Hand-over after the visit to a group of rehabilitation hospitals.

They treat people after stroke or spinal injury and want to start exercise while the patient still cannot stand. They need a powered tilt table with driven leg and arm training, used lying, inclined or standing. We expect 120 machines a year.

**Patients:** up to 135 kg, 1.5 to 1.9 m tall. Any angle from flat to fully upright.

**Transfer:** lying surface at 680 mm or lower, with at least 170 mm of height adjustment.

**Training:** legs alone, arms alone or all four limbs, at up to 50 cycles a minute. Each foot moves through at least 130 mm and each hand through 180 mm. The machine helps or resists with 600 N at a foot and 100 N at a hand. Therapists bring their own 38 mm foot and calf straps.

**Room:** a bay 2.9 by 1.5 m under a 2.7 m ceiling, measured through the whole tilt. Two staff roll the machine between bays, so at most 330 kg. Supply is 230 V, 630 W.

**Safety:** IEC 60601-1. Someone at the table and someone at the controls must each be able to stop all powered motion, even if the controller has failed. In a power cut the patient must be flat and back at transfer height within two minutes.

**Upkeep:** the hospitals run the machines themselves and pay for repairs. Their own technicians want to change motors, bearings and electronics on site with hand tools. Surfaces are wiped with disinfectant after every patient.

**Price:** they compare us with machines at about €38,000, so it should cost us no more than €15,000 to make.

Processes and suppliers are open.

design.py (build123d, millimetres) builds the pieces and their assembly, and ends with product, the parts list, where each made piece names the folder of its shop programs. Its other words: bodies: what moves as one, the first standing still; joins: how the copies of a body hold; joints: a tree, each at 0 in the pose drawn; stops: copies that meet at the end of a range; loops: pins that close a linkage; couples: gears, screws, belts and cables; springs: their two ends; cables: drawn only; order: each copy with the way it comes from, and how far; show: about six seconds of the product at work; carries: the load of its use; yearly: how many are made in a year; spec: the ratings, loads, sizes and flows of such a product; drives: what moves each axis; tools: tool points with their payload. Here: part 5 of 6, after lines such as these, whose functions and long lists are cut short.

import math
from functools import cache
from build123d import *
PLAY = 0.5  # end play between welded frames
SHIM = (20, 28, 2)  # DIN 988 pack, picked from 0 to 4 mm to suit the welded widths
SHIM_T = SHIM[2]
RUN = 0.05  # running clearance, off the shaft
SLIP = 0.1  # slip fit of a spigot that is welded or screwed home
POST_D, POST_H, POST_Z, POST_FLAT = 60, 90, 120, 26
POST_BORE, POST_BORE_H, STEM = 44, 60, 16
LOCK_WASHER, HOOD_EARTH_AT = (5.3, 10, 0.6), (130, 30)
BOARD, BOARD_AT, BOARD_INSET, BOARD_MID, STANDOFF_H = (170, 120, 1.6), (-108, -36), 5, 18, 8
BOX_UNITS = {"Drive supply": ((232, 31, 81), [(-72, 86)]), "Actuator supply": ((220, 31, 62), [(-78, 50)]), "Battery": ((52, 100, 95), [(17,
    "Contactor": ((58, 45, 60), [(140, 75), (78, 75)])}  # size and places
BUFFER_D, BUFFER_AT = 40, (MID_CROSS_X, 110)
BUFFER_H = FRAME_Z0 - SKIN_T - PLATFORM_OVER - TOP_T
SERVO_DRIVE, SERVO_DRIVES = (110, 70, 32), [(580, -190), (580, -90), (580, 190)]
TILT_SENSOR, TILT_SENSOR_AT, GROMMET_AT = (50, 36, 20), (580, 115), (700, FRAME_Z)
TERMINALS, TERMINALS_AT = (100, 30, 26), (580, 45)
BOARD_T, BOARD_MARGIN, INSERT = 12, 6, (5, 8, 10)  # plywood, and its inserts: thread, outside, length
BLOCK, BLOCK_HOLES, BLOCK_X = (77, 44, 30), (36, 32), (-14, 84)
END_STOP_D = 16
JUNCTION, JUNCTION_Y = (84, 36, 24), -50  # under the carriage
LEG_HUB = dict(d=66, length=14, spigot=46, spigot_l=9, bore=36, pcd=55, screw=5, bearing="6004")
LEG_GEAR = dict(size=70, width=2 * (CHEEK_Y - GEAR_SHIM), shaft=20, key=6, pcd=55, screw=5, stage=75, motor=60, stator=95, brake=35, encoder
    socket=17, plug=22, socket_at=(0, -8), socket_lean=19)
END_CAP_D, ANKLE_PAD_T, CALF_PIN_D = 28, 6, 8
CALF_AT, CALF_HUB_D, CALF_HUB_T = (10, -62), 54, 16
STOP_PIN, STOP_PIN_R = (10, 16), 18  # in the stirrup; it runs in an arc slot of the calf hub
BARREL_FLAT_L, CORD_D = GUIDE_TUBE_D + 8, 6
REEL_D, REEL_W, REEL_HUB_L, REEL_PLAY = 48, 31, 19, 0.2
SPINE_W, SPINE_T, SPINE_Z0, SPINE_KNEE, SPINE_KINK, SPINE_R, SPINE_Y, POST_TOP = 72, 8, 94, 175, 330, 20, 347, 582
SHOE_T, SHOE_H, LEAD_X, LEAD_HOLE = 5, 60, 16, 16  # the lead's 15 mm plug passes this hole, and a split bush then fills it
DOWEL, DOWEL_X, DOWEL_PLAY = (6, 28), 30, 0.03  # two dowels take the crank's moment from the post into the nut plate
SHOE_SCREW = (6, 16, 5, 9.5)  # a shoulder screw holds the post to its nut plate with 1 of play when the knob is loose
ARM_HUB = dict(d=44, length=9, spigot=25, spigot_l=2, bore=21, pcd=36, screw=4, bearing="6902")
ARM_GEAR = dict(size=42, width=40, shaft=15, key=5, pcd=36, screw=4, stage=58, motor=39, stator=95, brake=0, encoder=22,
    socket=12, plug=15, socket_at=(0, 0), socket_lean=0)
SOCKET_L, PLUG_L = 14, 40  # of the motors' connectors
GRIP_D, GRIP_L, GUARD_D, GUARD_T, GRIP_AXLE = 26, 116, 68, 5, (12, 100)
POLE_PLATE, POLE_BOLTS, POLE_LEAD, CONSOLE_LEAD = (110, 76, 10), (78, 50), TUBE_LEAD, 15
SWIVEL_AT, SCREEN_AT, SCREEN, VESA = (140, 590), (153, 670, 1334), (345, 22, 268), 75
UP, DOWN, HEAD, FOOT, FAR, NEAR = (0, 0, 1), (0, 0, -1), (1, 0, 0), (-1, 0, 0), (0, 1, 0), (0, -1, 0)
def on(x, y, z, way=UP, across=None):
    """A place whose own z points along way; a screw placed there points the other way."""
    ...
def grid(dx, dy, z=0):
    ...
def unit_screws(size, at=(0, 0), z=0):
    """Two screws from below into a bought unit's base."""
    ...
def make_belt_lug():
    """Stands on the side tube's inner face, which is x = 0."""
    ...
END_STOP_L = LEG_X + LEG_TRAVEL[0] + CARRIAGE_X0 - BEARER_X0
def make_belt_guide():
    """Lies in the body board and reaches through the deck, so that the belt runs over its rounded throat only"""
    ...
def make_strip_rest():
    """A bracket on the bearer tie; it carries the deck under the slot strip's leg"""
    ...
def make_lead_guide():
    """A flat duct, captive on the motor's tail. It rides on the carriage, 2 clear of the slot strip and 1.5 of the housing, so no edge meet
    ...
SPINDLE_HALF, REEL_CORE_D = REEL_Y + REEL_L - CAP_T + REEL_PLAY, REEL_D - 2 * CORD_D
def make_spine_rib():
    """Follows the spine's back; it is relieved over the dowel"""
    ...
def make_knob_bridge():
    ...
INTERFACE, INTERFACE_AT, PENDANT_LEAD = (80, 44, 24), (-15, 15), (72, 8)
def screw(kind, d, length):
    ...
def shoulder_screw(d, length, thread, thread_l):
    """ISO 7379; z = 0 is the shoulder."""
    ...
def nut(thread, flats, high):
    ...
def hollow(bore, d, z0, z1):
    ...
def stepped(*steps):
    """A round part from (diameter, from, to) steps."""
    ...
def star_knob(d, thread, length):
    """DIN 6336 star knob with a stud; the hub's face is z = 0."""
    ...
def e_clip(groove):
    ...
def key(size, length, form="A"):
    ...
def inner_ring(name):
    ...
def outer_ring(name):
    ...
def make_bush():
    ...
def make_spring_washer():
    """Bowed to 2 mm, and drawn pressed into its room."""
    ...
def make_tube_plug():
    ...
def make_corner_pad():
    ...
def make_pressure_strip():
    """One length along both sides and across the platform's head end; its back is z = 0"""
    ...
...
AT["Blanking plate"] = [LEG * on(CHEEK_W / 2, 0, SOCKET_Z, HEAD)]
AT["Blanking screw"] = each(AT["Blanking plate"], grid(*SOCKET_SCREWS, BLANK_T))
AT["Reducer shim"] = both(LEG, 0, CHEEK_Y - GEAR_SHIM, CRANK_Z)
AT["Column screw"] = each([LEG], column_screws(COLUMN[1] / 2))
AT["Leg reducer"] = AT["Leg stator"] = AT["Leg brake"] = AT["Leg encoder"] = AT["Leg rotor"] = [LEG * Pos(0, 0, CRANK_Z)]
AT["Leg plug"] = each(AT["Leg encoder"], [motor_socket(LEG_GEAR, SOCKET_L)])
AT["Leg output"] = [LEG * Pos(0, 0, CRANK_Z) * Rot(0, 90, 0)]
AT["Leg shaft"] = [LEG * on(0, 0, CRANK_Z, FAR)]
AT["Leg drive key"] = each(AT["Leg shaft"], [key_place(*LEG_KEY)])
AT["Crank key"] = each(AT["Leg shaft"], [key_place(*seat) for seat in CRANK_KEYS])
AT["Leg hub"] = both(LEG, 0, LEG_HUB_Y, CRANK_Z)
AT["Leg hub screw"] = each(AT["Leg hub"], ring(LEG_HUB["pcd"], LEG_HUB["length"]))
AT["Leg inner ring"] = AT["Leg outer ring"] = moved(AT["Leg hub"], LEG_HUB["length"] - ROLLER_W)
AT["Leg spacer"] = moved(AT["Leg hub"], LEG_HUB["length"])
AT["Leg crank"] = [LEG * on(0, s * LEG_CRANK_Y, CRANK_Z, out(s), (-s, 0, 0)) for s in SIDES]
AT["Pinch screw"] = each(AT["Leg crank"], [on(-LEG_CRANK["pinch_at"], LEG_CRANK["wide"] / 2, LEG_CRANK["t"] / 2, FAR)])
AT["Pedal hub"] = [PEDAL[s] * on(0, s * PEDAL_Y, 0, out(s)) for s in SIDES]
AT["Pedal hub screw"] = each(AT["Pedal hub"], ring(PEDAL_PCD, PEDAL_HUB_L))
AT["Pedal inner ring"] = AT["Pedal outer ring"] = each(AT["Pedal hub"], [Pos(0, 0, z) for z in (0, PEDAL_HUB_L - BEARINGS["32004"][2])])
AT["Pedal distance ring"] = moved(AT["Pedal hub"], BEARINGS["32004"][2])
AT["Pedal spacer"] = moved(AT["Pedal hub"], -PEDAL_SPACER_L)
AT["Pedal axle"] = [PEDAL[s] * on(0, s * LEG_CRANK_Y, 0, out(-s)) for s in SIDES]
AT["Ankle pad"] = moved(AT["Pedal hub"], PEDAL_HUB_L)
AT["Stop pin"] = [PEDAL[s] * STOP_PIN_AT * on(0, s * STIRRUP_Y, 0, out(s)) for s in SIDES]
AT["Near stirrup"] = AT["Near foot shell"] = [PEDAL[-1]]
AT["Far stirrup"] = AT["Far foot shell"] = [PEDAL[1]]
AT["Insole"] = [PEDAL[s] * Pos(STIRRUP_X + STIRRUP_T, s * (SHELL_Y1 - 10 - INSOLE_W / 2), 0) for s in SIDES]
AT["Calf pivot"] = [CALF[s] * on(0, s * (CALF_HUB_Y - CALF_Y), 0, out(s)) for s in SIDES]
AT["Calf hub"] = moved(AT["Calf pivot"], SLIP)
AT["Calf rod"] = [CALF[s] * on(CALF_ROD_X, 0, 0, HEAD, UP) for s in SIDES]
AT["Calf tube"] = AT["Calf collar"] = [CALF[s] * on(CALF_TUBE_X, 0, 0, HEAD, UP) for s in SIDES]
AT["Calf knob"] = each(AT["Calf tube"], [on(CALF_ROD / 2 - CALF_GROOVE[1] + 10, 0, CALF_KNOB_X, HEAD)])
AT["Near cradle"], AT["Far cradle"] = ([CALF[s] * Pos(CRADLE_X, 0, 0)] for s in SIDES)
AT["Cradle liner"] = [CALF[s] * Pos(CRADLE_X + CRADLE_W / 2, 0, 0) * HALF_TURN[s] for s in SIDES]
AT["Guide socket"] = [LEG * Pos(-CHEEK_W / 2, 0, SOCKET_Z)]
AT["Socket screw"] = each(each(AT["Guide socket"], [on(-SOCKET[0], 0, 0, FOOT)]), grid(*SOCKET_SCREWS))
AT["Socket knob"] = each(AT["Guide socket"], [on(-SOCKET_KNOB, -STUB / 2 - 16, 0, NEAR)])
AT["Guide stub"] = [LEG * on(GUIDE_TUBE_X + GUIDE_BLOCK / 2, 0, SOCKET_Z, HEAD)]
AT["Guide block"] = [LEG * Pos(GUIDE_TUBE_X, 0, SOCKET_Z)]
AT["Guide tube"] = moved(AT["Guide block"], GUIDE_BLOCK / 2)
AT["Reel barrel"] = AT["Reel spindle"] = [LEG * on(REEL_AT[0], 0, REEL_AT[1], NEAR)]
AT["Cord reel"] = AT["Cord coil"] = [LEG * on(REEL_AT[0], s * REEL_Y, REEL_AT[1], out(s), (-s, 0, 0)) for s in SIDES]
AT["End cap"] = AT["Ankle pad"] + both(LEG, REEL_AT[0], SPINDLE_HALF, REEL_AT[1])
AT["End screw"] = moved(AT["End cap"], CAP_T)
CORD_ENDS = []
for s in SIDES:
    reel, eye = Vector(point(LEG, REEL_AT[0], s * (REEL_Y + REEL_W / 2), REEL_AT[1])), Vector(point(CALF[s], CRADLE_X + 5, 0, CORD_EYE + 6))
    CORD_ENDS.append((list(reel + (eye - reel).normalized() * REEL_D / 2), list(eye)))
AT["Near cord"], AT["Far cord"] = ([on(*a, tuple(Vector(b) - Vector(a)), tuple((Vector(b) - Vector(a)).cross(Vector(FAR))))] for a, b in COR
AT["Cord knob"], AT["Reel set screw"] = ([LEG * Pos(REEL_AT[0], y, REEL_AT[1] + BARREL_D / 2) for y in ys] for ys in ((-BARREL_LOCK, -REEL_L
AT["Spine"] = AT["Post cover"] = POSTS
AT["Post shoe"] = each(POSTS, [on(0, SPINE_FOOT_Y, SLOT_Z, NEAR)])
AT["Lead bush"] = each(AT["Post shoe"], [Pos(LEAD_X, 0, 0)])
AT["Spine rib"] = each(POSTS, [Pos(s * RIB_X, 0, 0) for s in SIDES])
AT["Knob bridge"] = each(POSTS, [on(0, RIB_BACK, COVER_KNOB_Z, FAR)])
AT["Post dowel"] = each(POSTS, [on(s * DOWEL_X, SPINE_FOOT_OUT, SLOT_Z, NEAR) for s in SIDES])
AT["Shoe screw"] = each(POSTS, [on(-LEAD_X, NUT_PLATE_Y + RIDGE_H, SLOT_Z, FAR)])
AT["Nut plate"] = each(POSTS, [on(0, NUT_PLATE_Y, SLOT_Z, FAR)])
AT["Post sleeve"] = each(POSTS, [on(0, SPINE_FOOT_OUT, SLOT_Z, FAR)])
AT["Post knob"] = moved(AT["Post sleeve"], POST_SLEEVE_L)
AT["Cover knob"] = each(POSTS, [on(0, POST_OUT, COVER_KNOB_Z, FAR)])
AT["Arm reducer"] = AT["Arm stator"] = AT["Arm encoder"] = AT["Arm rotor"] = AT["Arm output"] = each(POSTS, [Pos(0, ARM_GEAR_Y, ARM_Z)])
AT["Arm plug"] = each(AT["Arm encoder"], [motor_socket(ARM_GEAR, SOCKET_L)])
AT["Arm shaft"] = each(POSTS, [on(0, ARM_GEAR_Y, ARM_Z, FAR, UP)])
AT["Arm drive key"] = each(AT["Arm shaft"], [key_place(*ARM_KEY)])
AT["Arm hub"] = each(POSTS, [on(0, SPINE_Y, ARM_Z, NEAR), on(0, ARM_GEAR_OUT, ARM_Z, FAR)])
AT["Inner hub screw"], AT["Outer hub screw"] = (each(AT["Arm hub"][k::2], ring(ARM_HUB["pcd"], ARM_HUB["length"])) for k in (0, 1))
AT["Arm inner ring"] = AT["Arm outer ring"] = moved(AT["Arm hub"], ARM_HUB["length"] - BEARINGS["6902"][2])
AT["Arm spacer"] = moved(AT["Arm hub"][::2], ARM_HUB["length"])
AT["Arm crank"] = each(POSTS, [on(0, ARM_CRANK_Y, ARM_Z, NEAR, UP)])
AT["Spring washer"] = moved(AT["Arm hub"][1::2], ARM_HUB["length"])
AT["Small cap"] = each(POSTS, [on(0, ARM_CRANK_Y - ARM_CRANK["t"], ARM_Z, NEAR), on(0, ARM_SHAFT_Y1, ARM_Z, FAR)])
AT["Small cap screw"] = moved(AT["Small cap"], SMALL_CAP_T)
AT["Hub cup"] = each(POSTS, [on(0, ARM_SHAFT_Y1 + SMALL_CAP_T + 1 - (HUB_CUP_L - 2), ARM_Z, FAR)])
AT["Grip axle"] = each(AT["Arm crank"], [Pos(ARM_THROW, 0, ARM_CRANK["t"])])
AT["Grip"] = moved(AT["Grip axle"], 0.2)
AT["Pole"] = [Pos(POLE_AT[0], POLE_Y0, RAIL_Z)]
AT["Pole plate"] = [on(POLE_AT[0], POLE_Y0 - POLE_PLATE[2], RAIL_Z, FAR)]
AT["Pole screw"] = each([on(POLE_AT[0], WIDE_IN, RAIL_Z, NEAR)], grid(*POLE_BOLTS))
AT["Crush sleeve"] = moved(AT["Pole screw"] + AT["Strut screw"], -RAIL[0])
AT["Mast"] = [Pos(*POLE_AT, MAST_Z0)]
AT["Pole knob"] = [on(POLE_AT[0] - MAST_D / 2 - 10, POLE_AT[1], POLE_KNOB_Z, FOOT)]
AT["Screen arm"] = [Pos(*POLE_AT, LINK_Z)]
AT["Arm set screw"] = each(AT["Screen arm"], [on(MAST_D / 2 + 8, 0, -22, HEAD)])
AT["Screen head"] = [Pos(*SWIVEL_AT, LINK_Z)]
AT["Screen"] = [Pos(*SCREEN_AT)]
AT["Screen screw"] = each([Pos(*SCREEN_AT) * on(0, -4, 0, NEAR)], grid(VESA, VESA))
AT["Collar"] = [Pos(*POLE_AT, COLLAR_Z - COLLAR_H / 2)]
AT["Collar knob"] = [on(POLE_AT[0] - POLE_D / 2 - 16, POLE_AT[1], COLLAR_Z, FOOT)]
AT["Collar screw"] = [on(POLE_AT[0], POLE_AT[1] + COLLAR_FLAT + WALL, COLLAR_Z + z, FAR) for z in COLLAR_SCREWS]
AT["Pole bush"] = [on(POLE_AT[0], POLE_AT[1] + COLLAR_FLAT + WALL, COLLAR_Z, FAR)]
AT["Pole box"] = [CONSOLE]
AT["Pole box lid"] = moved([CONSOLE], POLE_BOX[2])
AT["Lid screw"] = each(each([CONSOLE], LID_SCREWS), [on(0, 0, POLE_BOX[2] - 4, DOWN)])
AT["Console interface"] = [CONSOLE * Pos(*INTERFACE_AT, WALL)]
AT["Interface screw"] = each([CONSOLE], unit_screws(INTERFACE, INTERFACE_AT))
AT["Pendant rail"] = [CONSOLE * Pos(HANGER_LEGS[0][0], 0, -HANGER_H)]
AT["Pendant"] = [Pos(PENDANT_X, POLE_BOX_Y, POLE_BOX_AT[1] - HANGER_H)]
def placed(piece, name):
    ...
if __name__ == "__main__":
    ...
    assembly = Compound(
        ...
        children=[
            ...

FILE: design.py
            *placed(make_belt_lug(), "Belt lug"),  # Belt lug
            *placed(make_belt_guide(), "Belt guide"),  # Belt guide
            *placed(make_strip_rest(), "Strip rest"),  # Strip rest
            *placed(make_lead_guide(), "Lead guide"),  # Lead guide
            *placed(make_spine_rib(), "Spine rib"),  # Spine rib
            *placed(make_knob_bridge(), "Knob bridge"),  # Knob bridge
            *placed(screw("ISO10642", 6, 16), "Axle screw"),  # Axle screw
            *placed(screw("ISO10642", 6, 16), "Roller screw"),  # Roller screw
            *placed(screw("ISO10642", 6, 16), "End screw"),  # End screw
            *placed(screw("ISO10642", 6, 25), "Hinge screw"),  # Hinge screw
            *placed(screw("ISO10642", 4, 12), "Small cap screw"),  # Small cap screw
            *placed(screw("ISO7380", 4, 8), "Hood screw"),  # Hood screw
            *placed(screw("ISO7380", 4, 8), "Tray screw"),  # Tray screw
            *placed(screw("ISO7380", 4, 8), "Box unit screw"),  # Box unit screw
            *placed(screw("ISO7380", 4, 8), "Skirt screw"),  # Skirt screw
            *placed(screw("ISO7380", 4, 8), "Deck screw"),  # Deck screw
            *placed(screw("ISO7380", 4, 8), "Belly screw"),  # Belly screw
            *placed(screw("ISO7380", 4, 8), "Drive screw"),  # Drive screw
            *placed(screw("ISO7380", 4, 10), "Interface screw"),  # Interface screw
            *placed(screw("ISO7380", 8, 16), "Transformer screw"),  # Transformer screw
            *placed(screw("ISO7380", 3, 8), "Board screw"),  # Board screw
            *placed(screw("ISO7380", 3, 8), "Inlet screw"),  # Inlet screw
            *placed(screw("TAPPING", 4.2, 13), "Housing screw"),  # Housing screw
            *placed(screw("TAPPING", 4.2, 13), "Strip screw"),  # Strip screw
            *placed(screw("ISO4762", 4, 20), "Clamp screw"),  # Clamp screw
            *placed(screw("TAPPING", 3.5, 16), "Lid screw"),  # Lid screw
            *placed(screw("ISO7380", 5, 10), "Pad screw"),  # Pad screw
            *placed(screw("ISO4762", 8, 40), "Strut screw"),  # Strut screw
            *placed(screw("ISO4762", 5, 16), "Rail screw"),  # Rail screw
            *placed(screw("ISO4762", 5, 16), "Block screw"),  # Block screw
            *placed(shoulder_screw(*SHOE_SCREW), "Shoe screw"),  # Shoe screw
            *placed(screw("ISO7380", 4, 8), "Hatch screw"),  # Hatch screw
            *placed(screw("ISO7380", 4, 10), "Column screw"),  # Column screw
            *placed(screw("ISO7380", 4, 10), "Lead guide screw"),  # Lead guide screw
            *placed(screw("ISO7380", 4, 20), "Junction screw"),  # Junction screw
            *placed(screw("ISO7380", 5, 10), "Blanking screw"),  # Blanking screw
            *placed(screw("ISO7380", 5, 30), "Leg hub screw"),  # Leg hub screw
            *placed(screw("ISO4762", 8, 35), "Pinch screw"),  # Pinch screw
            *placed(screw("ISO7380", 5, 8), "Collar screw"),  # Collar screw
            *placed(screw("ISO7380", 5, 20), "Pedal hub screw"),  # Pedal hub screw
            *placed(screw("ISO4762", 5, 45), "Socket screw"),  # Socket screw
            *placed(screw("ISO7380", 4, 25), "Inner hub screw"),  # Inner hub screw
            *placed(screw("ISO7380", 4, 16), "Outer hub screw"),  # Outer hub screw
            *placed(screw("ISO7380", 8, 40), "Pole screw"),  # Pole screw
            *placed(screw("ISO7380", 4, 10), "Screen screw"),  # Screen screw
            *placed(stepped((6, -8, 0)), "Arm set screw"),  # Arm set screw
            *placed(stepped((5, -16, 0)), "Reel set screw"),  # Reel set screw
            *placed(stepped((STOP_PIN[0], 0, STOP_PIN[1])), "Stop pin"),  # Stop pin
            *placed(stepped((DOWEL[0], 0, DOWEL[1])), "Post dowel"),  # Post dowel
            *placed(e_clip(9), "Clevis clip"),  # Clevis clip
            *placed(e_clip(9), "Strut clip"),  # Strut clip
            *placed(e_clip(9), "Belt clip"),  # Belt clip
            *placed(inner_ring("6004"), "Roller inner ring"),  # Roller inner ring
            *placed(outer_ring("6004"), "Roller outer ring"),  # Roller outer ring
            *placed(inner_ring("6004"), "Leg inner ring"),  # Leg inner ring
            *placed(outer_ring("6004"), "Leg outer ring"),  # Leg outer ring
            *placed(inner_ring("32004"), "Pedal inner ring"),  # Pedal inner ring
            *placed(outer_ring("32004"), "Pedal outer ring"),  # Pedal outer ring
            *placed(inner_ring("6902"), "Arm inner ring"),  # Arm inner ring
            *placed(outer_ring("6902"), "Arm outer ring"),  # Arm outer ring
            *placed(make_bush(), "Bush"),  # Bush
            *placed(make_spring_washer(), "Spring washer"),  # Spring washer
            *placed(hollow(*SHIM[:2], 0, SHIM_T), "Frame shim"),  # Frame shim
            *placed(make_tube_plug(), "Tube plug"),  # Tube plug
            *placed(make_corner_pad(), "Corner pad"),  # Corner pad
            *placed(make_hole_plug(), "Hole plug"),  # Hole plug
            *placed(make_pressure_strip(), "Pressure strip"),  # Pressure strip
            *placed(stepped((30 - RUN, POST_Z - 15, POST_Z - 7), (66, POST_Z - 7, POST_Z), (STEM, POST_Z, POST_Z + 25)), "Caster stem"),  # Caster stem
            *placed(make_caster_fork(), "Caster fork"),  # Caster fork
            *placed(make_caster_foot(), "Caster foot"),  # Caster foot
            *placed(make_caster_wheel(), "Caster wheel"),  # Caster wheel
            *placed(actuator_case(252, 40, 62, 64, 128, HEAD), "Lift actuator"),  # Lift actuator
            *placed(actuator_rod(225), "Lift rod"),  # Lift rod
            *placed(actuator_case(485, 40, 62, 62, 110, NEAR), "Tilt actuator"),  # Tilt actuator
            *placed(actuator_rod(452), "Tilt rod"),  # Tilt rod
            *placed(actuator_case(395, 36, 56, 48, 115, FAR), "Length actuator"),  # Length actuator
            *placed(actuator_rod(355), "Length rod"),  # Length rod
            *placed(gas_half(40, 390, 28 + SLIP), "Gas cylinder"),  # Gas cylinder
            *placed(gas_half(28, 400, 0), "Gas rod"),  # Gas rod
            *placed(unit(BOX_UNITS["Drive supply"][0]), "Drive supply"),  # Drive supply
            *placed(unit(BOX_UNITS["Actuator supply"][0]), "Actuator supply"),  # Actuator supply
            *placed(unit(BOX_UNITS["Battery"][0]), "Battery"),  # Battery
            *placed(unit(BOX_UNITS["Contactor"][0]), "Contactor"),  # Contactor
            *placed(make_transformer(), "Transformer"),  # Transformer
            *placed(hollow(3, 4.2, 0, STANDOFF_H), "Standoff"),  # Standoff
            *placed(stepped((5, 0, 16)), "Earth stud"),  # Earth stud
            *placed(hollow(*LOCK_WASHER[:2], 0, LOCK_WASHER[2]), "Earth washer"),  # Earth washer
            *placed(nut(5, 8, 4.7), "Earth nut"),  # Earth nut
            *placed(hollow(7.2, LEAD_HOLE + 0.04, PLAY - SPINE_T, SHOE_T - PLAY), "Lead bush"),  # Lead bush
            *placed(make_inlet(), "Mains inlet"),  # Mains inlet
            *placed(make_gland(), "Cable gland"),  # Cable gland
            *placed(nut(16, 22, 5), "Gland nut"),  # Gland nut
            *placed(stepped((END_STOP_D, 0, END_STOP_L), (5, -7, 0)), "End stop"),  # End stop
            *placed(stepped((BUFFER_D, 0, BUFFER_H), (6, -10, 0)), "Buffer"),  # Buffer
            *placed(unit(SERVO_DRIVE), "Servo drive"),  # Servo drive
            *placed(unit(SERVO_DRIVE), "Shunt regulator"),  # Shunt regulator
            *placed(clinch_nut(4), "Tray nut"),  # Tray nut
            *placed(clinch_nut(3), "Inlet nut"),  # Inlet nut
            *placed(make_grommet(), "Grommet"),  # Grommet
            *placed(make_cable_clip(), "Cable clip"),  # Cable clip
            *placed(hollow(12.5, CONSOLE_LEAD + 0.04, -14, 0), "Pole bush"),  # Pole bush
            *placed(unit(TILT_SENSOR), "Tilt sensor"),  # Tilt sensor
            *placed(unit(TERMINALS), "Terminal strip"),  # Terminal strip
            *placed(unit(JUNCTION), "Junction box"),  # Junction box
            *placed(panel_button(30, 26, 22, 52), "Stop button"),  # Stop button
            *placed(nut(22, 27, 6), "Stop button nut"),  # Stop button nut
            *placed(panel_button(40, 38, 16, 52), "Release knob"),  # Release knob
            *placed(nut(16, 22, 5), "Release knob nut"),  # Release knob nut
            *placed(hollow(INSERT[0], INSERT[1] + 0.08, 0, INSERT[2]), "Pad insert"),  # Pad insert
            *placed(star_knob(32, 6, 16), "Clamp knob"),  # Clamp knob
            *placed(star_knob(20, 4, 10), "Calf knob"),  # Calf knob
            *placed(star_knob(20, 5, 16), "Cord knob"),  # Cord knob
            *placed(star_knob(32, 8, 16), "Socket knob"),  # Socket knob
            *placed(star_knob(50, 10, 80), "Post knob"),  # Post knob
            *placed(star_knob(36, 6, 10), "Cover knob"),  # Cover knob
            *placed(star_knob(32, 5, 10), "Pole knob"),  # Pole knob
            *placed(star_knob(40, 8, 16), "Collar knob"),  # Collar knob
            *placed(make_buckle(), "Buckle"),  # Buckle
            *placed(make_strap_slide(), "Strap slide"),  # Strap slide
            *placed(make_guide_rail(), "Guide rail"),  # Guide rail
            *placed(make_guide_block_unit(), "Runner block"),  # Runner block
            *placed(gear_case(LEG_GEAR, LEG_HUB["spigot"]), "Leg reducer"),  # Leg reducer
            *placed(gear_output(LEG_GEAR), "Leg output"),  # Leg output
            *placed(motor_part(LEG_GEAR, 1), "Leg stator"),  # Leg stator
            *placed(motor_part(LEG_GEAR, 2), "Leg brake"),  # Leg brake
            *placed(motor_part(LEG_GEAR, 3), "Leg encoder"),  # Leg encoder
            *placed(gear_rotor(LEG_GEAR), "Leg rotor"),  # Leg rotor
            *placed(motor_plug(LEG_GEAR), "Leg plug"),  # Leg plug
            *placed(gear_case(ARM_GEAR, ARM_HUB["spigot"]), "Arm reducer"),  # Arm reducer
            *placed(gear_output(ARM_GEAR), "Arm output"),  # Arm output
            *placed(motor_part(ARM_GEAR, 1), "Arm stator"),  # Arm stator
            *placed(motor_part(ARM_GEAR, 3), "Arm encoder"),  # Arm encoder
            *placed(gear_rotor(ARM_GEAR), "Arm rotor"),  # Arm rotor
            *placed(motor_plug(ARM_GEAR), "Arm plug"),  # Arm plug
            *placed(key(6, 40), "Leg drive key"),  # Leg drive key
            *placed(key(6, 16, "B"), "Crank key"),  # Crank key
            *placed(key(5, 25), "Arm drive key"),  # Arm drive key
            *placed(shoulder_screw(CALF_PIN_D, CALF_HUB_T, 6, 11), "Calf pivot"),  # Calf pivot
            *placed(shoulder_screw(*GRIP_AXLE, 10, 10), "Grip axle"),  # Grip axle
            *placed(hollow(REEL_CORE_D, REEL_D, REEL_PLAY, REEL_W), "Cord coil"),  # Cord coil
            *placed(stepped((CORD_D, 0, math.dist(*CORD_ENDS[0]))), "Near cord"),  # Near cord
            *placed(stepped((CORD_D, 0, math.dist(*CORD_ENDS[1]))), "Far cord"),  # Far cord
            *placed(make_screen_arm(), "Screen arm"),  # Screen arm
            *placed(make_screen_head(), "Screen head"),  # Screen head
            *placed(make_screen(), "Screen"),  # Screen
            *placed(unit(INTERFACE), "Console interface"),  # Console interface
            *placed(make_pendant(), "Pendant"),  # Pendant
        ]
    )


# ---------------------------------------------------------------- the product
ALLOY = "alloy steel 42CrMo4"  # bar as sold quenched and tempered, yield 750 MPa
MILD, STRONG, SHAFT, SHEET = "mild steel S235", "structural steel S355", "steel C45", "steel DC01"
ALU, STAINLESS, ACETAL, NYLON, FOAM, FABRIC, PLY = "aluminium 6061-T6", "stainless steel 304", "acetal (POM)", "PA12", "foam", "fabric", "plywood"
WHITE, BLACK, BLUE, BLACKED = "#e4e4e6 paint", "#2b2b2d paint", "#62a7c2 paint", "blackened steel"
SATIN, CLEAR_ALU, BLACK_ALU = "stainless steel", "aluminium", "#2b2b2d anodised"
BLACK_PLASTIC, DARK_PLASTIC, PALE_PLASTIC, WHITE_PLASTIC, BLUE_PLASTIC = "#1c1c1e plastic", "#333335 plastic", "#c9c7c7 plastic", "#e4e4e6 plastic", "#62a7c2 plastic"
CASTER = "levelling swivel caster 75 mm, 250 kg, stem M16"
LIFT_UNIT = "linear actuator 24 V 12 kN, stroke 100, self-locking worm, Hall sensor, end switches"
TILT_UNIT = "linear actuator 24 V 12 kN, stroke 330, self-locking worm, quick release with centrifugal brake, Hall sensor, end switches"
LENGTH_UNIT = "linear actuator 24 V 3 kN, stroke 250, self-locking worm, Hall sensor, end switches"
GAS_SPRING = "gas traction spring 28/40, pulls 2300 N shut and 2900 N drawn out, stroke 255, screwed eyes"
LINEAR_GUIDE = "profile rail guide size 20, 450 long, with two sealed runner blocks"
LEG_UNIT = "servo gear motor 48 V 400 W with 2.5 N m brake, batteryless multi-turn absolute encoder and right-angle planetary reducer 50:1"
ARM_UNIT = "servo gear motor 48 V 100 W with batteryless multi-turn absolute encoder and right-angle planetary reducer 50:1"
TAPERED = "sealed tapered roller bearing 32004 X, 20 x 42 x 15, C0 27 kN"
CORD = "elastic cord 6 mm with hook, 0.5 N per mm beyond its free 150 mm"
SCREEN_ARM = "monitor arm VESA 75 with friction swivel"
PITCH = {3: 0.5, 4: 0.7, 5: 0.8, 6: 1, 8: 1.25, 10: 1.5, 16: 2}


# Screws in the cranks, shafts, pedals, rollers and axles are set with medium threadlocker.
def made(folder, material, finish, **more):
    return {"folder": folder, "material": material, "finish": finish, **more}


def bought(name, **more):
    return {"bought": name, **more}


def thread(d, start, end, male=False, pitch=None):
    return {"male": male, "d": d, "pitch": pitch or PITCH[d], "from": list(start), "to": list(end)}


def base_threads(size):
    return [thread(4, point(p), point(p, z=-9)) for p in unit_screws(size)]


def socket_thread(gear):
    return [thread(gear["socket"], point(motor_socket(gear, SOCKET_L - 9)), point(motor_socket(gear, SOCKET_L)), True, 1)]


def plug_thread(gear):
    return [thread(gear["socket"], (0, 0, -8), (0, 0, 0), pitch=1)]


def gear_threads(gear):
    return [thread(gear["screw"], point(p), point(p, z=1 - gear["width"] / 4)) for p in gear_screws(gear)]


PIECES = {
    "Near rail": made("near_rail", MILD, WHITE),
    "Far rail": made("far_rail", MILD, WHITE),
    "Foot cross tube": made("foot_cross_tube", MILD, WHITE),
    "Head cross tube": made("head_cross_tube", MILD, WHITE),
    "Caster post": made("caster_post", MILD, WHITE),
    "Crush sleeve": made("crush_sleeve", MILD, WHITE),
    "Post cap": made("post_cap", ALU, BLACK_ALU),
    "Track": made("track", STRONG, BLACK),
    "Scissor arm": made("scissor_arm", STRONG, BLACK),
    "Base pivot tube": made("base_pivot_tube", STRONG, BLACK),
    "Outer pivot tube": made("outer_pivot_tube", STRONG, BLACK),
    "Inner pivot tube": made("inner_pivot_tube", STRONG, BLACK),
    "Bush boss": made("bush_boss", STRONG, BLACK),
    "Axle boss": made("axle_boss", STRONG, BLACK),
    "Gusset": made("gusset", STRONG, BLACK),
    "Lug tube": made("lug_tube", STRONG, BLACK),
    "Lift foot lug": made("lift_foot_lug", STRONG, BLACK),
    "Lift top lug": made("lift_top_lug", STRONG, BLACK),
    "Base axle": made("base_axle", SHAFT, BLACKED),
    "Platform axle": made("platform_axle", SHAFT, BLACKED),
    "Low roller axle": made("low_roller_axle", SHAFT, BLACKED),
    "Top roller axle": made("top_roller_axle", SHAFT, BLACKED),
    "Centre pin": made("centre_pin", SHAFT, BLACKED),
    "Hinge pin": made("hinge_pin", SHAFT, BLACKED),
    "Axle cap": made("axle_cap", SHAFT, BLACKED),
    "Roller cap": made("roller_cap", SHAFT, BLACKED),
    "End cap": made("end_cap", SHAFT, BLACKED),
    "Hinge cap": made("hinge_cap", SHAFT, BLACKED),
    "Low spacer": made("low_spacer", SHAFT, BLACKED),
    "Top spacer": made("top_spacer", SHAFT, BLACKED),
    "Strut pin": made("strut_pin", SHAFT, BLACKED),
    "Clevis pin": made("clevis_pin", ALLOY, BLACKED),
    "Leg shaft": made("leg_shaft", ALLOY, BLACKED),
    "Arm shaft": made("arm_shaft", ALLOY, BLACKED),
    "Platform side tube": made("platform_side_tube", MILD, BLACK),
    "Platform end tube": made("platform_end_tube", MILD, BLACK),
    "Thrust tube": made("thrust_tube", MILD, BLACK),
    "Box hanger": made("box_hanger", MILD, BLACK),
    "Platform top": made("platform_top", MILD, BLACK),
    "Tilt hanger": made("tilt_hanger", STRONG, BLACK),
    "Gas foot lug": made("gas_foot_lug", STRONG, BLACK),
    "Box hood": made("box_hood", SHEET, BLACK),
    "Box tray": made("box_tray", SHEET, BLACK),
    "Control board": made("control_board", "FR4", "green"),
    "Near side tube": made("near_side_tube", MILD, BLACK),
    "Far side tube": made("far_side_tube", MILD, BLACK),
    "Table foot tube": made("table_foot_tube", MILD, BLACK),
    "Table mid tube": made("table_mid_tube", MILD, BLACK),
    "Table head tube": made("table_head_tube", STRONG, BLACK),
    "Bearer tie": made("bearer_tie", MILD, BLACK),
    "Bearer": made("bearer", MILD, BLACK),
    "Belt bar": made("belt_bar", SHAFT, BLACKED),
    "Deck bearer": made("deck_bearer", MILD, BLACK),
    "Strut beam": made("strut_beam", MILD, BLACK),
    "Skirt beam": made("skirt_beam", MILD, BLACK),
    "Stop plate": made("stop_plate", MILD, BLACK),
    "Tilt beam": made("tilt_beam", STRONG, BLACK),
    "Ear": made("ear", STRONG, BLACK),
    "Tilt lug": made("tilt_lug", STRONG, BLACK),
    "Gas top lug": made("gas_top_lug", STRONG, BLACK),
    "Anchor lug": made("anchor_lug", STRONG, BLACK),
    "Deck": made("deck", MILD, WHITE),
    "Near skirt": made("near_skirt", SHEET, WHITE),
    "Far skirt": made("far_skirt", SHEET, WHITE),
    "Belly": made("belly", SHEET, WHITE),
    "Foot belly": made("foot_belly", SHEET, WHITE),
    "Slot strip": made("slot_strip", MILD, WHITE),
    "Slot housing": made("slot_housing", "ABS", WHITE_PLASTIC),
    "Column cover": made("column_cover", "ABS", WHITE_PLASTIC),
    "Post cover": made("post_cover", "ABS", WHITE_PLASTIC),
    "Near foot shell": made("near_foot_shell", "ABS", BLUE_PLASTIC),
    "Far foot shell": made("far_foot_shell", "ABS", BLUE_PLASTIC),
    "Pole box": made("pole_box", NYLON, WHITE),
    "Pole box lid": made("pole_box_lid", NYLON, WHITE),
    "Body pad": made("body_pad", FOAM, DARK_PLASTIC),
    "Near leg pad": made("near_leg_pad", FOAM, DARK_PLASTIC),
    "Far leg pad": made("far_leg_pad", FOAM, DARK_PLASTIC),
    "Pillow": made("pillow", FOAM, DARK_PLASTIC),
    "Cradle liner": made("cradle_liner", FOAM, DARK_PLASTIC),
    "Ankle pad": made("ankle_pad", FOAM, DARK_PLASTIC),
    "Body board": made("body_board", PLY, "plywood"),
    "Leg board": made("leg_board", PLY, "plywood"),
    "Head bar half": made("head_bar_half", STAINLESS, SATIN),
    "Head strut": made("head_strut", STAINLESS, SATIN),
    "Pole": made("pole", STAINLESS, SATIN),
    "Pole plate": made("pole_plate", STAINLESS, SATIN),
    "Mast": made("mast", STAINLESS, SATIN),
    "Pendant rail": made("pendant_rail", STAINLESS, SATIN),
    "Calf rod": made("calf_rod", STAINLESS, SATIN),
    "Calf tube": made("calf_tube", STAINLESS, SATIN),
    "Calf collar": made("calf_collar", STAINLESS, SATIN),
    "Strap clamp": made("strap_clamp", ALU, BLUE),
    "Clamp back": made("clamp_back", ALU, BLUE),
    "Near cradle": made("near_cradle", NYLON, BLUE),
    "Far cradle": made("far_cradle", NYLON, BLUE),
    "Vest": made("vest", FABRIC, BLUE_PLASTIC, inside=DARK_PLASTIC),
    "Cuff": made("cuff", FABRIC, BLUE_PLASTIC, inside=DARK_PLASTIC),
    "Cuff lining": made("cuff_lining", FABRIC, DARK_PLASTIC),
    "Chest pad": made("chest_pad", FABRIC, BLUE_PLASTIC),
    "Vest belt": made("vest_belt", FABRIC, DARK_PLASTIC),
    "Cuff strap": made("cuff_strap", FABRIC, DARK_PLASTIC),
    "Link strap": made("link_strap", FABRIC, DARK_PLASTIC),
    "Shoulder strap": made("shoulder_strap", FABRIC, DARK_PLASTIC),
    "Chest strap": made("chest_strap", FABRIC, DARK_PLASTIC),
    "Side loop": made("side_loop", FABRIC, DARK_PLASTIC),
    "Side belt": made("side_belt", FABRIC, DARK_PLASTIC),
    "Carriage plate": made("carriage_plate", MILD, BLACK),
    "Carriage lug": made("carriage_lug", MILD, BLACK),
    "Cheek": made("cheek", MILD, BLACK),
    "Web": made("web", MILD, BLACK),
    "Reducer shim": made("reducer_shim", STAINLESS, SATIN),
    "Blanking plate": made("blanking_plate", MILD, WHITE),
    "Spine": made("spine", STRONG, WHITE),
    "Near stirrup": made("near_stirrup", STRONG, BLACK),
    "Far stirrup": made("far_stirrup", STRONG, BLACK),
    "Leg hub": made("leg_hub", ALU, BLACK_ALU),
    "Calf hub": made("calf_hub", STAINLESS, BLACK),
    "Hub cup": made("hub_cup", ALU, BLACK_ALU),
    "Grip": made("grip", ACETAL, BLACK_PLASTIC),
    "Hatch cover": made("hatch_cover", SHEET, BLACK),
    "Insole": made("insole", "rubber", "black rubber"),
    "Leg spacer": made("leg_spacer", SHAFT, BLACKED),
    "Leg crank": made("leg_crank", SHAFT, BLACKED),
    "Arm crank": made("arm_crank", SHAFT, BLACKED),
    "Pedal axle": made("pedal_axle", ALLOY, BLACKED),
    "Pedal spacer": made("pedal_spacer", SHAFT, BLACKED),
    "Pedal distance ring": made("pedal_distance_ring", SHAFT, BLACKED),
    "Nut plate": made("nut_plate", SHAFT, BLACKED),
    "Post sleeve": made("post_sleeve", SHAFT, BLACKED),
    "Arm spacer": made("arm_spacer", SHAFT, BLACKED),
    "Small cap": made("small_cap", SHAFT, BLACKED),
    "Pedal hub": made("pedal_hub", ALU, CLEAR_ALU),
    "Guide socket": made("guide_socket", ALU, CLEAR_ALU),
    "Collar": made("collar", ALU, CLEAR_ALU),
    "Post shoe": made("post_shoe", ALU, CLEAR_ALU),
    "Arm hub": made("arm_hub", ALU, CLEAR_ALU),
    "Cord reel": made("cord_reel", ALU, CLEAR_ALU),
    "Guide stub": made("guide_stub", STAINLESS, SATIN),
    "Guide block": made("guide_block", STAINLESS, SATIN),
    "Guide tube": made("guide_tube", STAINLESS, SATIN),
    "Reel barrel": made("reel_barrel", STAINLESS, SATIN),
    "Reel spindle": made("reel_spindle", STAINLESS, SATIN),
    "Hinge boss": made("hinge_boss", STRONG, BLACK),
    "Belt lug": made("belt_lug", MILD, BLACK),
    "Belt guide": made("belt_guide", NYLON, WHITE_PLASTIC),
    "Strip rest": made("strip_rest", MILD, BLACK),
    "Lead guide": made("lead_guide", NYLON, WHITE_PLASTIC),
    "Spine rib": made("spine_rib", STRONG, WHITE),
    "Knob bridge": made("knob_bridge", STRONG, WHITE),
    "Head gusset": made("head_gusset", STRONG, BLACK),
    "Buffer tube": made("buffer_tube", MILD, BLACK),
    "Axle screw": bought("ISO10642 M6x16", finish=BLACKED),
    "Roller screw": bought("ISO10642 M6x16", finish=BLACKED),
    "End screw": bought("ISO10642 M6x16", finish=BLACKED),
    "Hinge screw": bought("ISO10642 M6x25"),
    "Small cap screw": bought("ISO10642 M4x12"),
    "Hood screw": bought("ISO7380 M4x8", finish=BLACKED),
    "Tray screw": bought("ISO7380 M4x8", finish=BLACKED),
    "Box unit screw": bought("ISO7380 M4x8", finish=BLACKED),
    "Skirt screw": bought("ISO7380 M4x8", finish=BLACKED),
    "Deck screw": bought("ISO7380 M4x8", finish=BLACKED),
    "Belly screw": bought("ISO7380 M4x8", finish=BLACKED),
    "Drive screw": bought("ISO7380 M4x8", finish=BLACKED),
    "Interface screw": bought("ISO7380 M4x10"),
    "Transformer screw": bought("ISO7380 M8x16"),
    "Board screw": bought("ISO7380 M3x8"),
    "Inlet screw": bought("ISO7380 M3x8"),
    "Housing screw": bought("TAPPING 4.2x13"),
    "Strip screw": bought("TAPPING 4.2x13"),
    "Clamp screw": bought("ISO4762 M4x20"),
    "Lid screw": bought("TAPPING 3.5x16"),
    "Pad screw": bought("ISO7380 M5x10"),
    "Strut screw": bought("ISO4762 M8x40"),
    "Rail screw": bought("ISO4762 M5x16"),
    "Block screw": bought("ISO4762 M5x16"),
    "Shoe screw": bought("shoulder screw ISO 7379 6 x 16, M5", finish=BLACKED, threads=[thread(5, (0, 0, 0), (0, 0, -SHOE_SCREW[3]), True)]),
    "Hatch screw": bought("ISO7380 M4x8", finish=BLACKED),
    "Column screw": bought("ISO7380 M4x10", finish=BLACKED),
    "Lead guide screw": bought("ISO7380 M4x10"),
    "Junction screw": bought("ISO7380 M4x20"),
    "Blanking screw": bought("ISO7380 M5x10"),
    "Leg hub screw": bought("ISO7380 M5x30", finish=BLACKED),
    "Pinch screw": bought("ISO4762 M8x35", finish=BLACKED),
    "Collar screw": bought("ISO7380 M5x8"),
    "Pedal hub screw": bought("ISO7380 M5x20"),
    "Socket screw": bought("ISO4762 M5x45"),
    "Inner hub screw": bought("ISO7380 M4x25"),
    "Outer hub screw": bought("ISO7380 M4x16"),
    "Pole screw": bought("ISO7380 M8x40", finish=BLACKED),
    "Screen screw": bought("ISO7380 M4x10", finish=BLACKED),
    "Arm set screw": bought("ISO4026 M6x8"),
    "Reel set screw": bought("ISO4026 M5x16"),
    "Stop pin": bought("ISO2338 10x16"),
    "Post dowel": bought("hardened dowel pin ISO 8734 A 6 m6 x 28", material="bearing steel 100Cr6", finish="steel"),
    "Clevis clip": bought("DIN6799 9"),
    "Strut clip": bought("DIN6799 9"),
    "Belt clip": bought("DIN6799 9"),
    "Roller inner ring": bought("BEARING 6004"),
    "Roller outer ring": bought("BEARING 6004"),
    "Leg inner ring": bought("BEARING 6004"),
    "Leg outer ring": bought("BEARING 6004"),
    "Pedal inner ring": bought(TAPERED, material=SHAFT, finish="steel", grams=55),
    "Pedal outer ring": bought(TAPERED, material=SHAFT, finish="steel", grams=45),
    "Arm inner ring": bought("BEARING 6902"),
    "Arm outer ring": bought("BEARING 6902"),
    "Bush": bought("flanged bronze bush 20 x 24 x 16", material="phosphor bronze", finish="bronze"),
    "Spring washer": bought("curved spring washer 15.2 x 19 x 0.3, free height 2, 50 N", material=SHAFT, finish="steel"),
    "Frame shim": bought("steel shim washer pack DIN 988 20 x 28, 2 mm", material=SHAFT, finish="steel"),
    "Tube plug": bought("ribbed tube plug 80 x 30", material="HDPE", finish=BLACK_PLASTIC),
    "Corner pad": bought("self-adhesive rubber bumper 50 x 18 x 8", material="rubber", finish="black rubber"),
    "Hole plug": bought("snap-in blanking plug for a 100 mm hole", material="HDPE", finish=WHITE_PLASTIC),
    "Pressure strip": bought("self-adhesive pressure-sensitive safety edge 16 x 16 with moulded corners and end resistor", material="rubber", finish="black rubber", grams=450),
    "Caster stem": bought(CASTER, finish=BLACKED, grams=250, threads=[thread(STEM, (0, 0, POST_Z + 25), (0, 0, POST_Z), True)]),
    "Caster fork": bought(CASTER, finish=WHITE, material=ALU, grams=950),
    "Caster foot": bought(CASTER, finish=BLACK_PLASTIC, material="PA6", grams=20),
    "Caster wheel": bought(CASTER, finish=BLACK_PLASTIC, material="PA6", grams=180),
    "Lift actuator": bought(LIFT_UNIT, finish=PALE_PLASTIC, grams=2900),
    "Lift rod": bought(LIFT_UNIT, finish="stainless steel", grams=550),
    "Tilt actuator": bought(TILT_UNIT, finish=BLACK_PLASTIC, grams=3800),
    "Tilt rod": bought(TILT_UNIT, finish="stainless steel", grams=1000),
    "Length actuator": bought(LENGTH_UNIT, finish=PALE_PLASTIC, grams=1900),
    "Length rod": bought(LENGTH_UNIT, finish="stainless steel", grams=600),
    "Gas cylinder": bought(GAS_SPRING, finish="stainless steel", grams=1500),
    "Gas rod": bought(GAS_SPRING, finish="chrome", grams=900),
    "Drive supply": bought("fanless power supply 230 V to 48 V 500 W", finish="aluminium", grams=900, threads=base_threads(BOX_UNITS["Drive supply"][0])),
    "Actuator supply": bought("fanless DC-UPS power supply 230 V to 24 V 350 W with 27.3 V 0.3 A charger, switched battery input and mains-good signal", finish="aluminium", grams=700,
        threads=base_threads(BOX_UNITS["Actuator supply"][0])),
    "Battery": bought("sealed lead battery pack 24 V 1.2 Ah with 15 A fuse and low-voltage cut-out", finish=PALE_PLASTIC, grams=1300,
        threads=base_threads(BOX_UNITS["Battery"][0])),
    "Contactor": bought("two-pole DC contactor 48 V 25 A with mirror contact, coil 24 V", finish=PALE_PLASTIC, grams=250, threads=base_threads(BOX_UNITS["Contactor"][0])),
    "Transformer": bought("potted toroidal isolating transformer 230 V 630 VA with thermal fuse", finish=BLACK_PLASTIC, grams=5200,
        threads=[thread(8, (0, 0, 0), (0, 0, 18))]),
    "Standoff": bought("STANDOFF M3x8"),
    "Earth stud": bought("STUD M5x16"),
    "Earth washer": bought("toothed lock washer DIN 6798 A 5.3", finish="zinc steel"),
    "Earth nut": bought("ISO4032 M5"),
    "Lead bush": bought("split ribbed nylon cable bush 16 x 13 for a 7 mm lead", material="PA6", finish=BLACK_PLASTIC),
    "Mains inlet": bought("IEC C14 mains inlet 230 V with switch, two 6.3 A fuses and filter", finish=BLACK_PLASTIC, grams=90),
    "Cable gland": bought("GLAND M16", finish=BLACK_PLASTIC),
    "Gland nut": bought("gland lock nut M16x1.5", finish=BLACK_PLASTIC, grams=3, threads=[thread(16, (0, 0, 0), (0, 0, 5), pitch=1.5)]),
    "End stop": bought("rubber buffer 16 mm with M5 stud", material="rubber", finish="black rubber", threads=[thread(5, (0, 0, 0), (0, 0, -7), True)]),
    "Buffer": bought("rubber buffer 40 mm with M6 stud", material="rubber", finish="black rubber", threads=[thread(6, (0, 0, 0), (0, 0, -10), True)]),
    "Servo drive": bought("CANopen servo drive 48 V 15 A, 30 A peak, with brake output", finish="black anodised aluminium", grams=380, threads=base_threads(SERVO_DRIVE)),
    "Shunt regulator": bought("shunt regulator 48 V 100 W with braking resistor and thermal cut-out", finish="black anodised aluminium", grams=350,
        threads=base_threads(SERVO_DRIVE)),
    "Tray nut": bought("CLINCH M4"),
    "Inlet nut": bought("CLINCH M3"),
    "Grommet": bought("ribbed nylon snap bush for a 22 mm hole", material="PA6", finish=BLACK_PLASTIC),
    "Cable clip": bought("self-adhesive cable tie mount 28 x 28 with tie", material="PA6", finish=BLACK_PLASTIC),
    "Pole bush": bought("ribbed nylon cable bush 15 x 14", material="PA6", finish=BLACK_PLASTIC),
    "Tilt sensor": bought("CAN inclinometer 24 V", finish=BLACK_PLASTIC, grams=80, threads=base_threads(TILT_SENSOR)),
    "Terminal strip": bought("plug-in terminal strip 24-way 25 A, in two tiers", finish=PALE_PLASTIC, grams=110, threads=base_threads(TERMINALS)),
    "Junction box": bought("plug-in junction box 10-way 32 A with cord grip", finish=PALE_PLASTIC, grams=90, threads=base_threads(JUNCTION)),
    "Stop button": bought("one-piece emergency stop button 22 mm with 2 NC contacts in its barrel", finish="#c8202a plastic", grams=45, threads=[thread(22, (0, 0, 0), (0, 0, -14), True, 1)]),
    "Stop button nut": bought("panel nut M22x1", finish=BLACK_PLASTIC, grams=3, threads=[thread(22, (0, 0, 0), (0, 0, 6), pitch=1)]),
    "Release knob": bought("Bowden release pull knob M16", finish=BLACK_PLASTIC, grams=110, threads=[thread(16, (0, 0, 0), (0, 0, -52), True, 1.5)]),
    "Release knob nut": bought("panel nut M16x1.5", finish="zinc steel", threads=[thread(16, (0, 0, 0), (0, 0, 5), pitch=1.5)]),
    "Pad insert": bought("knurled insert for wood M5 x 10", finish="brass", threads=[thread(INSERT[0], (0, 0, 0), (0, 0, INSERT[2]))]),
    "Clamp knob": bought("star knob DIN 6336 32 mm, M6 x 16", finish=BLACK_PLASTIC, grams=13, threads=[thread(6, (0, 0, 0), (0, 0, -16), True)]),
    "Calf knob": bought("star knob DIN 6336 20 mm, M4 x 10", finish=BLACK_PLASTIC, grams=4, threads=[thread(4, (0, 0, 0), (0, 0, -10), True)]),
    "Cord knob": bought("star knob DIN 6336 20 mm, M5 x 16", finish=BLACK_PLASTIC, grams=6, threads=[thread(5, (0, 0, 0), (0, 0, -16), True)]),
    "Socket knob": bought("star knob DIN 6336 32 mm, M8 x 16", finish=BLACK_PLASTIC, grams=18, threads=[thread(8, (0, 0, 0), (0, 0, -16), True)]),
    "Post knob": bought("star knob DIN 6336 50 mm, M10 x 80", finish=BLACK_PLASTIC, grams=83, threads=[thread(10, (0, 0, 0), (0, 0, -80), True)]),
    "Cover knob": bought("star knob DIN 6336 36 mm, M6 x 10", finish=BLACK_PLASTIC, grams=15, threads=[thread(6, (0, 0, 0), (0, 0, -10), True)]),
    "Pole knob": bought("star knob DIN 6336 32 mm, M5 x 10", finish=BLACK_PLASTIC, grams=10, threads=[thread(5, (0, 0, 0), (0, 0, -10), True)]),
    "Collar knob": bought("star knob DIN 6336 40 mm, M8 x 16", finish=BLACK_PLASTIC, grams=24, threads=[thread(8, (0, 0, 0), (0, 0, -16), True)]),
    "Buckle": bought("steel quick-release buckle clip with sliding-bar adjuster for 38 mm webbing, 9 kN", material=STRONG, finish=BLACK, grams=95),
    "Strap slide": bought("steel three-bar slide clip for 38 mm webbing, 9 kN", material=STRONG, finish=BLACK, grams=30),
    "Guide rail": bought(LINEAR_GUIDE, finish="steel", grams=1000),
    "Runner block": bought(LINEAR_GUIDE, finish="steel", grams=300, threads=[thread(5, point(p), point(p, z=-8)) for p in grid(*BLOCK_HOLES, BLOCK[2])]),
    "Leg reducer": bought(LEG_UNIT, finish="aluminium", grams=1900, threads=gear_threads(LEG_GEAR)),
    "Leg output": bought(LEG_UNIT, finish="steel", grams=300),
    "Leg stator": bought(LEG_UNIT, finish=BLACK, grams=950),
    "Leg brake": bought(LEG_UNIT, finish="steel", grams=420),
    "Leg encoder": bought(LEG_UNIT, finish=BLACK_PLASTIC, grams=90, threads=socket_thread(LEG_GEAR)),
    "Leg rotor": bought(LEG_UNIT, finish="steel", grams=450),
    "Leg plug": bought("hybrid servo connector M17, 16 A", finish="zinc steel", grams=55, threads=plug_thread(LEG_GEAR)),
    "Arm reducer": bought(ARM_UNIT, finish="aluminium", grams=620, threads=gear_threads(ARM_GEAR)),
    "Arm output": bought(ARM_UNIT, finish="steel", grams=70),
    "Arm stator": bought(ARM_UNIT, finish=BLACK, grams=420),
    "Arm encoder": bought(ARM_UNIT, finish=BLACK_PLASTIC, grams=40, threads=socket_thread(ARM_GEAR)),
    "Arm rotor": bought(ARM_UNIT, finish="steel", grams=170),
    "Arm plug": bought("hybrid servo connector M12, 6 A", finish="zinc steel", grams=22, threads=plug_thread(ARM_GEAR)),
    "Leg drive key": bought("parallel key DIN 6885 A 6 x 6 x 40", material=SHAFT, finish="steel"),
    "Crank key": bought("parallel key DIN 6885 B 6 x 6 x 16", material=SHAFT, finish="steel"),
    "Arm drive key": bought("parallel key DIN 6885 A 5 x 5 x 25", material=SHAFT, finish="steel"),
    "Calf pivot": bought("shoulder screw ISO 7379 8 x 16, M6", finish=BLACKED, threads=[thread(6, (0, 0, 0), (0, 0, -11), True)]),
    "Grip axle": bought("shoulder screw 12 x 100, M10", finish=BLACKED, threads=[thread(10, (0, 0, 0), (0, 0, -10), True)]),
    "Cord coil": bought("elastic cord 6 mm, five turns", material="rubber", finish="black rubber", grams=17),
    "Near cord": bought(CORD, material="rubber", finish="black rubber"),
    "Far cord": bought(CORD, material="rubber", finish="black rubber"),
    "Screen arm": bought(SCREEN_ARM, finish=WHITE, grams=480, threads=[thread(6, (24, 0, -22), (14, 0, -22))]),
    "Screen head": bought(SCREEN_ARM, finish=WHITE, grams=560),
    "Screen": bought("15 inch touch panel computer 24 V 30 W, VESA 75", finish=DARK_PLASTIC, grams=3600,
        threads=[thread(4, point(p), point(p, z=-9)) for p in each([on(0, 0, 0, NEAR)], grid(VESA, VESA))]),
    "Console interface": bought("CAN handset interface 24 V with through terminals for two stop loops", finish=BLACK_PLASTIC, grams=90, threads=base_threads(INTERFACE)),
    "Pendant": bought("bed handset with hook, six keys and a latching stop with 2 NC contacts on cores of their own", finish="#b4b4b6 plastic", grams=190),
}

def of(name, *numbers):
    """Names of a piece's copies: those numbered, or all."""
    return [f"{name}-{k}" for k in numbers or range(1, len(AT[name]) + 1)]


def every(names):
    return [copy for name in names.split(", ") for copy in of(name)]


def sided(k, names):
    """The near (0) or far (1) half of the copies."""
    return [copy for name in names.split(", ") for copy in of(name)[k * len(AT[name]) // 2 :][: len(AT[name]) // 2]]


def place_of(copy):
    name, number = copy.rsplit("-", 1)
    return AT[name][int(number) - 1]


HANDS = list(enumerate(("near", "far")))
CASTERS = list(enumerate(("near foot", "far foot", "near head", "far head"), 1))
ROLLERS = list(enumerate(("near low roller", "far low roller", "near top roller", "far top roller"), 1))

BODIES = {
    "base": of("Near rail"),
    "inner frame": every("Base pivot tube, Inner pivot tube, Gusset, Lug tube, Lift foot lug, Top roller axle, Top spacer, Centre pin")
    + sided(1, "Roller inner ring, Roller cap, Roller screw") + of("Scissor arm", 1, 2) + of("Bush boss", 1, 2) + of("Bush", 1, 2) + of("Axle boss", 1, 2, 3, 4)
    + of("Axle cap", 5, 6) + of("Axle screw", 5, 6) + of("Clevis pin", 2) + of("Clevis clip", 2) + of("Cable clip", 3, 4) + of("Frame shim", 3, 4, 5, 6),
    "outer frame": every("Outer pivot tube, Lift top lug, Low roller axle, Low spacer") + sided(0, "Roller inner ring, Roller cap, Roller screw")
    + of("Scissor arm", 3, 4) + of("Bush boss", 3, 4, 5, 6) + of("Bush", 3, 4, 5, 6, 9, 10) + of("Axle boss", 5, 6) + of("Clevis pin", 1) + of("Clevis clip", 1),
    "platform": every("Platform side tube, Platform end tube, Thrust tube, Buffer tube, Box hanger, Platform top, Tilt hanger, Gas foot lug, Tube plug, Platform axle, Box hood, "
        "Box tray, Hood screw, Tray screw, Drive supply, Actuator supply, Battery, Contactor, Box unit screw, Transformer, Transformer screw, Standoff, Control board, "
        "Board screw, Earth stud, Earth washer, Earth nut, Mains inlet, Inlet screw, Inlet nut, Tray nut, Cable gland, Gland nut, Corner pad")
    + of("Track", 3, 4) + of("Hinge boss") + of("Bush", 7, 8, 11, 12) + of("Axle cap", 3, 4) + of("Axle screw", 3, 4) + of("Clevis pin", 3) + of("Clevis clip", 3)
    + sided(0, "Strut pin, Strut clip") + of("Cable clip", 1, 2) + of("Frame shim", 7, 8),
    "table": every("Near side tube, Far side tube, Table foot tube, Table mid tube, Table head tube, Tilt beam, Bearer, Bearer tie, Deck bearer, Strut beam, Skirt beam, "
        "Belt lug, Belt bar, Belt clip, Strip rest, Ear, Tilt lug, Anchor lug, Gas top lug, Stop plate, End stop, Hinge pin, Hinge cap, Hinge screw, Guide rail, Rail screw, "
        "Head gusset, Hatch cover, Hatch screw")
    + every("Near skirt, Far skirt, Skirt screw, Deck, Deck screw, Belly, Foot belly, Belly screw, Buffer, Servo drive, Shunt regulator, Tilt sensor, Terminal strip, "
        "Drive screw, Release knob, Release knob nut, Slot housing, Slot strip, Strip screw, Housing screw, Hole plug, Belt guide, Strap slide, Pressure strip")
    + every("Near leg pad, Far leg pad, Body pad, Body board, Leg board, Pad insert, Pad screw, Pillow, Head bar half, Head strut, Strut screw, Strap clamp, Clamp back, "
        "Clamp screw, Clamp knob, Vest, Vest belt, Cuff, Cuff lining, Cuff strap, Link strap, Shoulder strap, Chest pad, Chest strap, Side loop, Side belt, Buckle")
    + of("Crush sleeve")[4:] + of("Grommet", 1, 2) + of("Clevis pin", 4, 5) + of("Clevis clip", 4, 5) + sided(1, "Strut pin, Strut clip") + of("Cable clip", 5, 6, 7)
    + of("Frame shim", 9, 10, 11, 12) + of("Stop button", 1, 3) + of("Stop button nut", 1, 3),
    "leg unit": every("Carriage plate, Runner block, Block screw, Carriage lug, Cheek, Web, Column cover, Column screw, Blanking plate, Blanking screw, Leg reducer, "
        "Reducer shim, Leg stator, Leg brake, Leg encoder, Leg plug, Leg hub, Leg hub screw, Leg outer ring, Guide socket, Socket screw, Socket knob, Guide stub, "
        "Guide block, Guide tube, Reel barrel, Reel spindle, Cord reel, Cord coil, Near cord, Far cord, Reel set screw, Cord knob, "
        "Lead guide, Lead guide screw, Junction box, Junction screw")
    + sided(1, "End cap, End screw") + of("Clevis pin", 6) + of("Clevis clip", 6) + of("Cable clip", 8),
    "leg rotor": of("Leg rotor"),
    "leg cranks": every("Leg shaft, Leg output, Leg drive key, Crank key, Leg inner ring, Leg spacer, Leg crank, Pinch screw, Pedal spacer, Pedal distance ring, "
        "Pedal axle, Pedal inner ring") + sided(0, "End cap, End screw") + of("Axle cap", 7, 8) + of("Axle screw", 7, 8),
    "screen": every("Screen head, Screen, Screen screw"),
}
for name in ("Lift", "Tilt", "Length"):
    BODIES |= {f"{name.lower()} case": of(name + " actuator"), f"{name.lower()} rod": of(name + " rod")}
for k, name in CASTERS:
    BODIES |= {f"{name} fork": of("Caster fork", k) + of("Caster foot", k), f"{name} wheel": of("Caster wheel", k)}
for k, name in ROLLERS:
    BODIES[name] = of("Roller outer ring", k)
for k, hand in HANDS:
    BODIES |= {
        f"{hand} gas cylinder": sided(k, "Gas cylinder"),
        f"{hand} gas rod": sided(k, "Gas rod"),
        f"{hand} pedal": every(f"{hand.title()} stirrup, {hand.title()} foot shell")
        + sided(k, "Pedal hub, Pedal hub screw, Pedal outer ring, Ankle pad, Insole, Calf pivot, Stop pin"),
        f"{hand} calf rod": sided(k, "Calf hub, Calf rod"),
        f"{hand} calf support": of(f"{hand.title()} cradle") + sided(k, "Calf tube, Calf collar, Calf knob, Cradle liner"),
        f"{hand} post": sided(k, "Spine, Spine rib, Knob bridge, Post cover, Post shoe, Post dowel, Lead bush, Shoe screw, Nut plate, Post sleeve, Post knob, Cover knob, "
            "Arm reducer, Arm stator, Arm encoder, Arm plug, Arm hub, Inner hub screw, Outer hub screw, Arm outer ring, Hub cup"),
        f"{hand} arm rotor": sided(k, "Arm rotor"),
        f"{hand} arm crank": sided(k, "Arm shaft, Arm output, Arm drive key, Arm inner ring, Arm spacer, Spring washer, Arm crank, Small cap, Small cap screw, Grip axle"),
        f"{hand} grip": sided(k, "Grip"),
    }


def joined(how, first, second):
    """Copies paired in order; a single one on either side meets all of the other."""
    count = max(len(first), len(second))
    return [[first[k * len(first) // count], second[k * len(second) // count], how] for k in range(count)]


RAILS, SIDE_TUBES = every("Near rail, Far rail"), every("Near side tube, Far side tube")
INNER_ARMS, OUTER_ARMS = of("Scissor arm", 1, 2), of("Scissor arm", 3, 4)
HOOD_NUTS, FLANGE_NUTS = of("Tray nut")[:-4], of("Tray nut")[-4:]
WELDS = [
    (RAILS, of("Foot cross tube")), (RAILS, of("Caster post", 1, 2)), (RAILS, of("Head cross tube")), (of("Head cross tube"), of("Caster post", 3, 4)),
    (RAILS, of("Track", 1, 2)),
    (INNER_ARMS, of("Base pivot tube")), (INNER_ARMS, of("Inner pivot tube")), (INNER_ARMS, of("Gusset")), (of("Gusset"), of("Lug tube")),
    (of("Lug tube"), of("Lift foot lug")),
    (of("Base pivot tube"), of("Bush boss", 1, 2)), (INNER_ARMS, of("Axle boss", 1, 2)), (of("Inner pivot tube"), of("Axle boss", 3, 4)),
    (OUTER_ARMS, of("Outer pivot tube", 1)), (OUTER_ARMS, of("Outer pivot tube", 2)), (of("Outer pivot tube", 1), of("Lift top lug")),
    (of("Outer pivot tube", 1), of("Bush boss", 3, 4)), (OUTER_ARMS, of("Bush boss", 5, 6)), (of("Outer pivot tube", 2), of("Axle boss", 5, 6)),
    *[(of("Platform side tube"), copies) for copies in (of("Platform end tube"), of("Thrust tube"), of("Platform top"), of("Hinge boss"), of("Track", 3, 4))],
    (of("Platform side tube"), of("Buffer tube")), (of("Platform top"), of("Box hanger")), (of("Thrust tube"), every("Tilt hanger, Gas foot lug")),
    *[(SIDE_TUBES, of(name)) for name in ("Table mid tube", "Table head tube", "Tilt beam", "Bearer tie", "Ear")],
    *[(of("Bearer"), of(name)) for name in ("Tilt beam", "Bearer tie", "Table foot tube")],
    (of("Tilt beam"), every("Ear, Tilt lug, Gas top lug")), (of("Table head tube"), every("Strut beam, Skirt beam")), (of("Table mid tube"), of("Anchor lug")),
    (of("Bearer", 2), of("Stop plate")), (SIDE_TUBES, of("Belt lug")), (of("Bearer tie"), of("Strip rest")), (of("Calf tube"), of("Calf collar")),
    (of("Calf hub"), of("Calf rod")), (of("Spine"), of("Spine rib")), (of("Spine rib"), of("Knob bridge")),
    (of("Carriage plate"), every("Carriage lug, Cheek")), (of("Cheek", 1), of("Web")), (of("Cheek", 2), of("Web")),
    (of("Guide block"), every("Guide stub, Guide tube")), (of("Guide tube"), of("Reel barrel")),
    (of("Head bar half", 1), of("Head bar half", 2)), (of("Head bar half"), of("Head strut")), (of("Pole"), of("Pole plate")),
    (of("Far rail"), of("Crush sleeve")[:4]), (of("Strut beam"), of("Crush sleeve")[4:]), (SIDE_TUBES, of("Deck bearer")),
    (of("Table head tube"), of("Head gusset")), (every("Strut beam, Skirt beam"), of("Head gusset")),
]
PRESSED = [
    (of("Caster post"), of("Post cap")), (every("Bush boss, Hinge boss"), of("Bush")[:8]), (of("Bush boss", 5, 6) + of("Hinge boss"), of("Bush")[8:]),
    (of("Platform side tube"), of("Tube plug")),
    (of("Box tray"), every("Standoff, Inlet nut") + FLANGE_NUTS + of("Earth stud", 1)), (of("Box hood"), HOOD_NUTS + of("Earth stud", 2)),
    (every("Hatch cover, Far rail"), of("Grommet")), (of("Spine"), of("Post dowel")), (of("Post shoe"), of("Post dowel")),
    (of("Collar"), of("Pole bush")), (of("Leg board"), of("Pad insert")[:6]), (of("Body board"), of("Pad insert")[6:]),
    (of("Leg hub"), of("Leg outer ring")), (of("Pedal hub"), of("Pedal outer ring")), (of("Arm hub"), of("Arm outer ring")), (of("Arm hub", 2, 4), of("Hub cup")),
    (of("Post shoe"), of("Lead bush")), (of("Spine"), of("Lead bush")), (of("Leg crank"), of("Pedal axle")), (every("Near stirrup, Far stirrup"), of("Stop pin")),
]
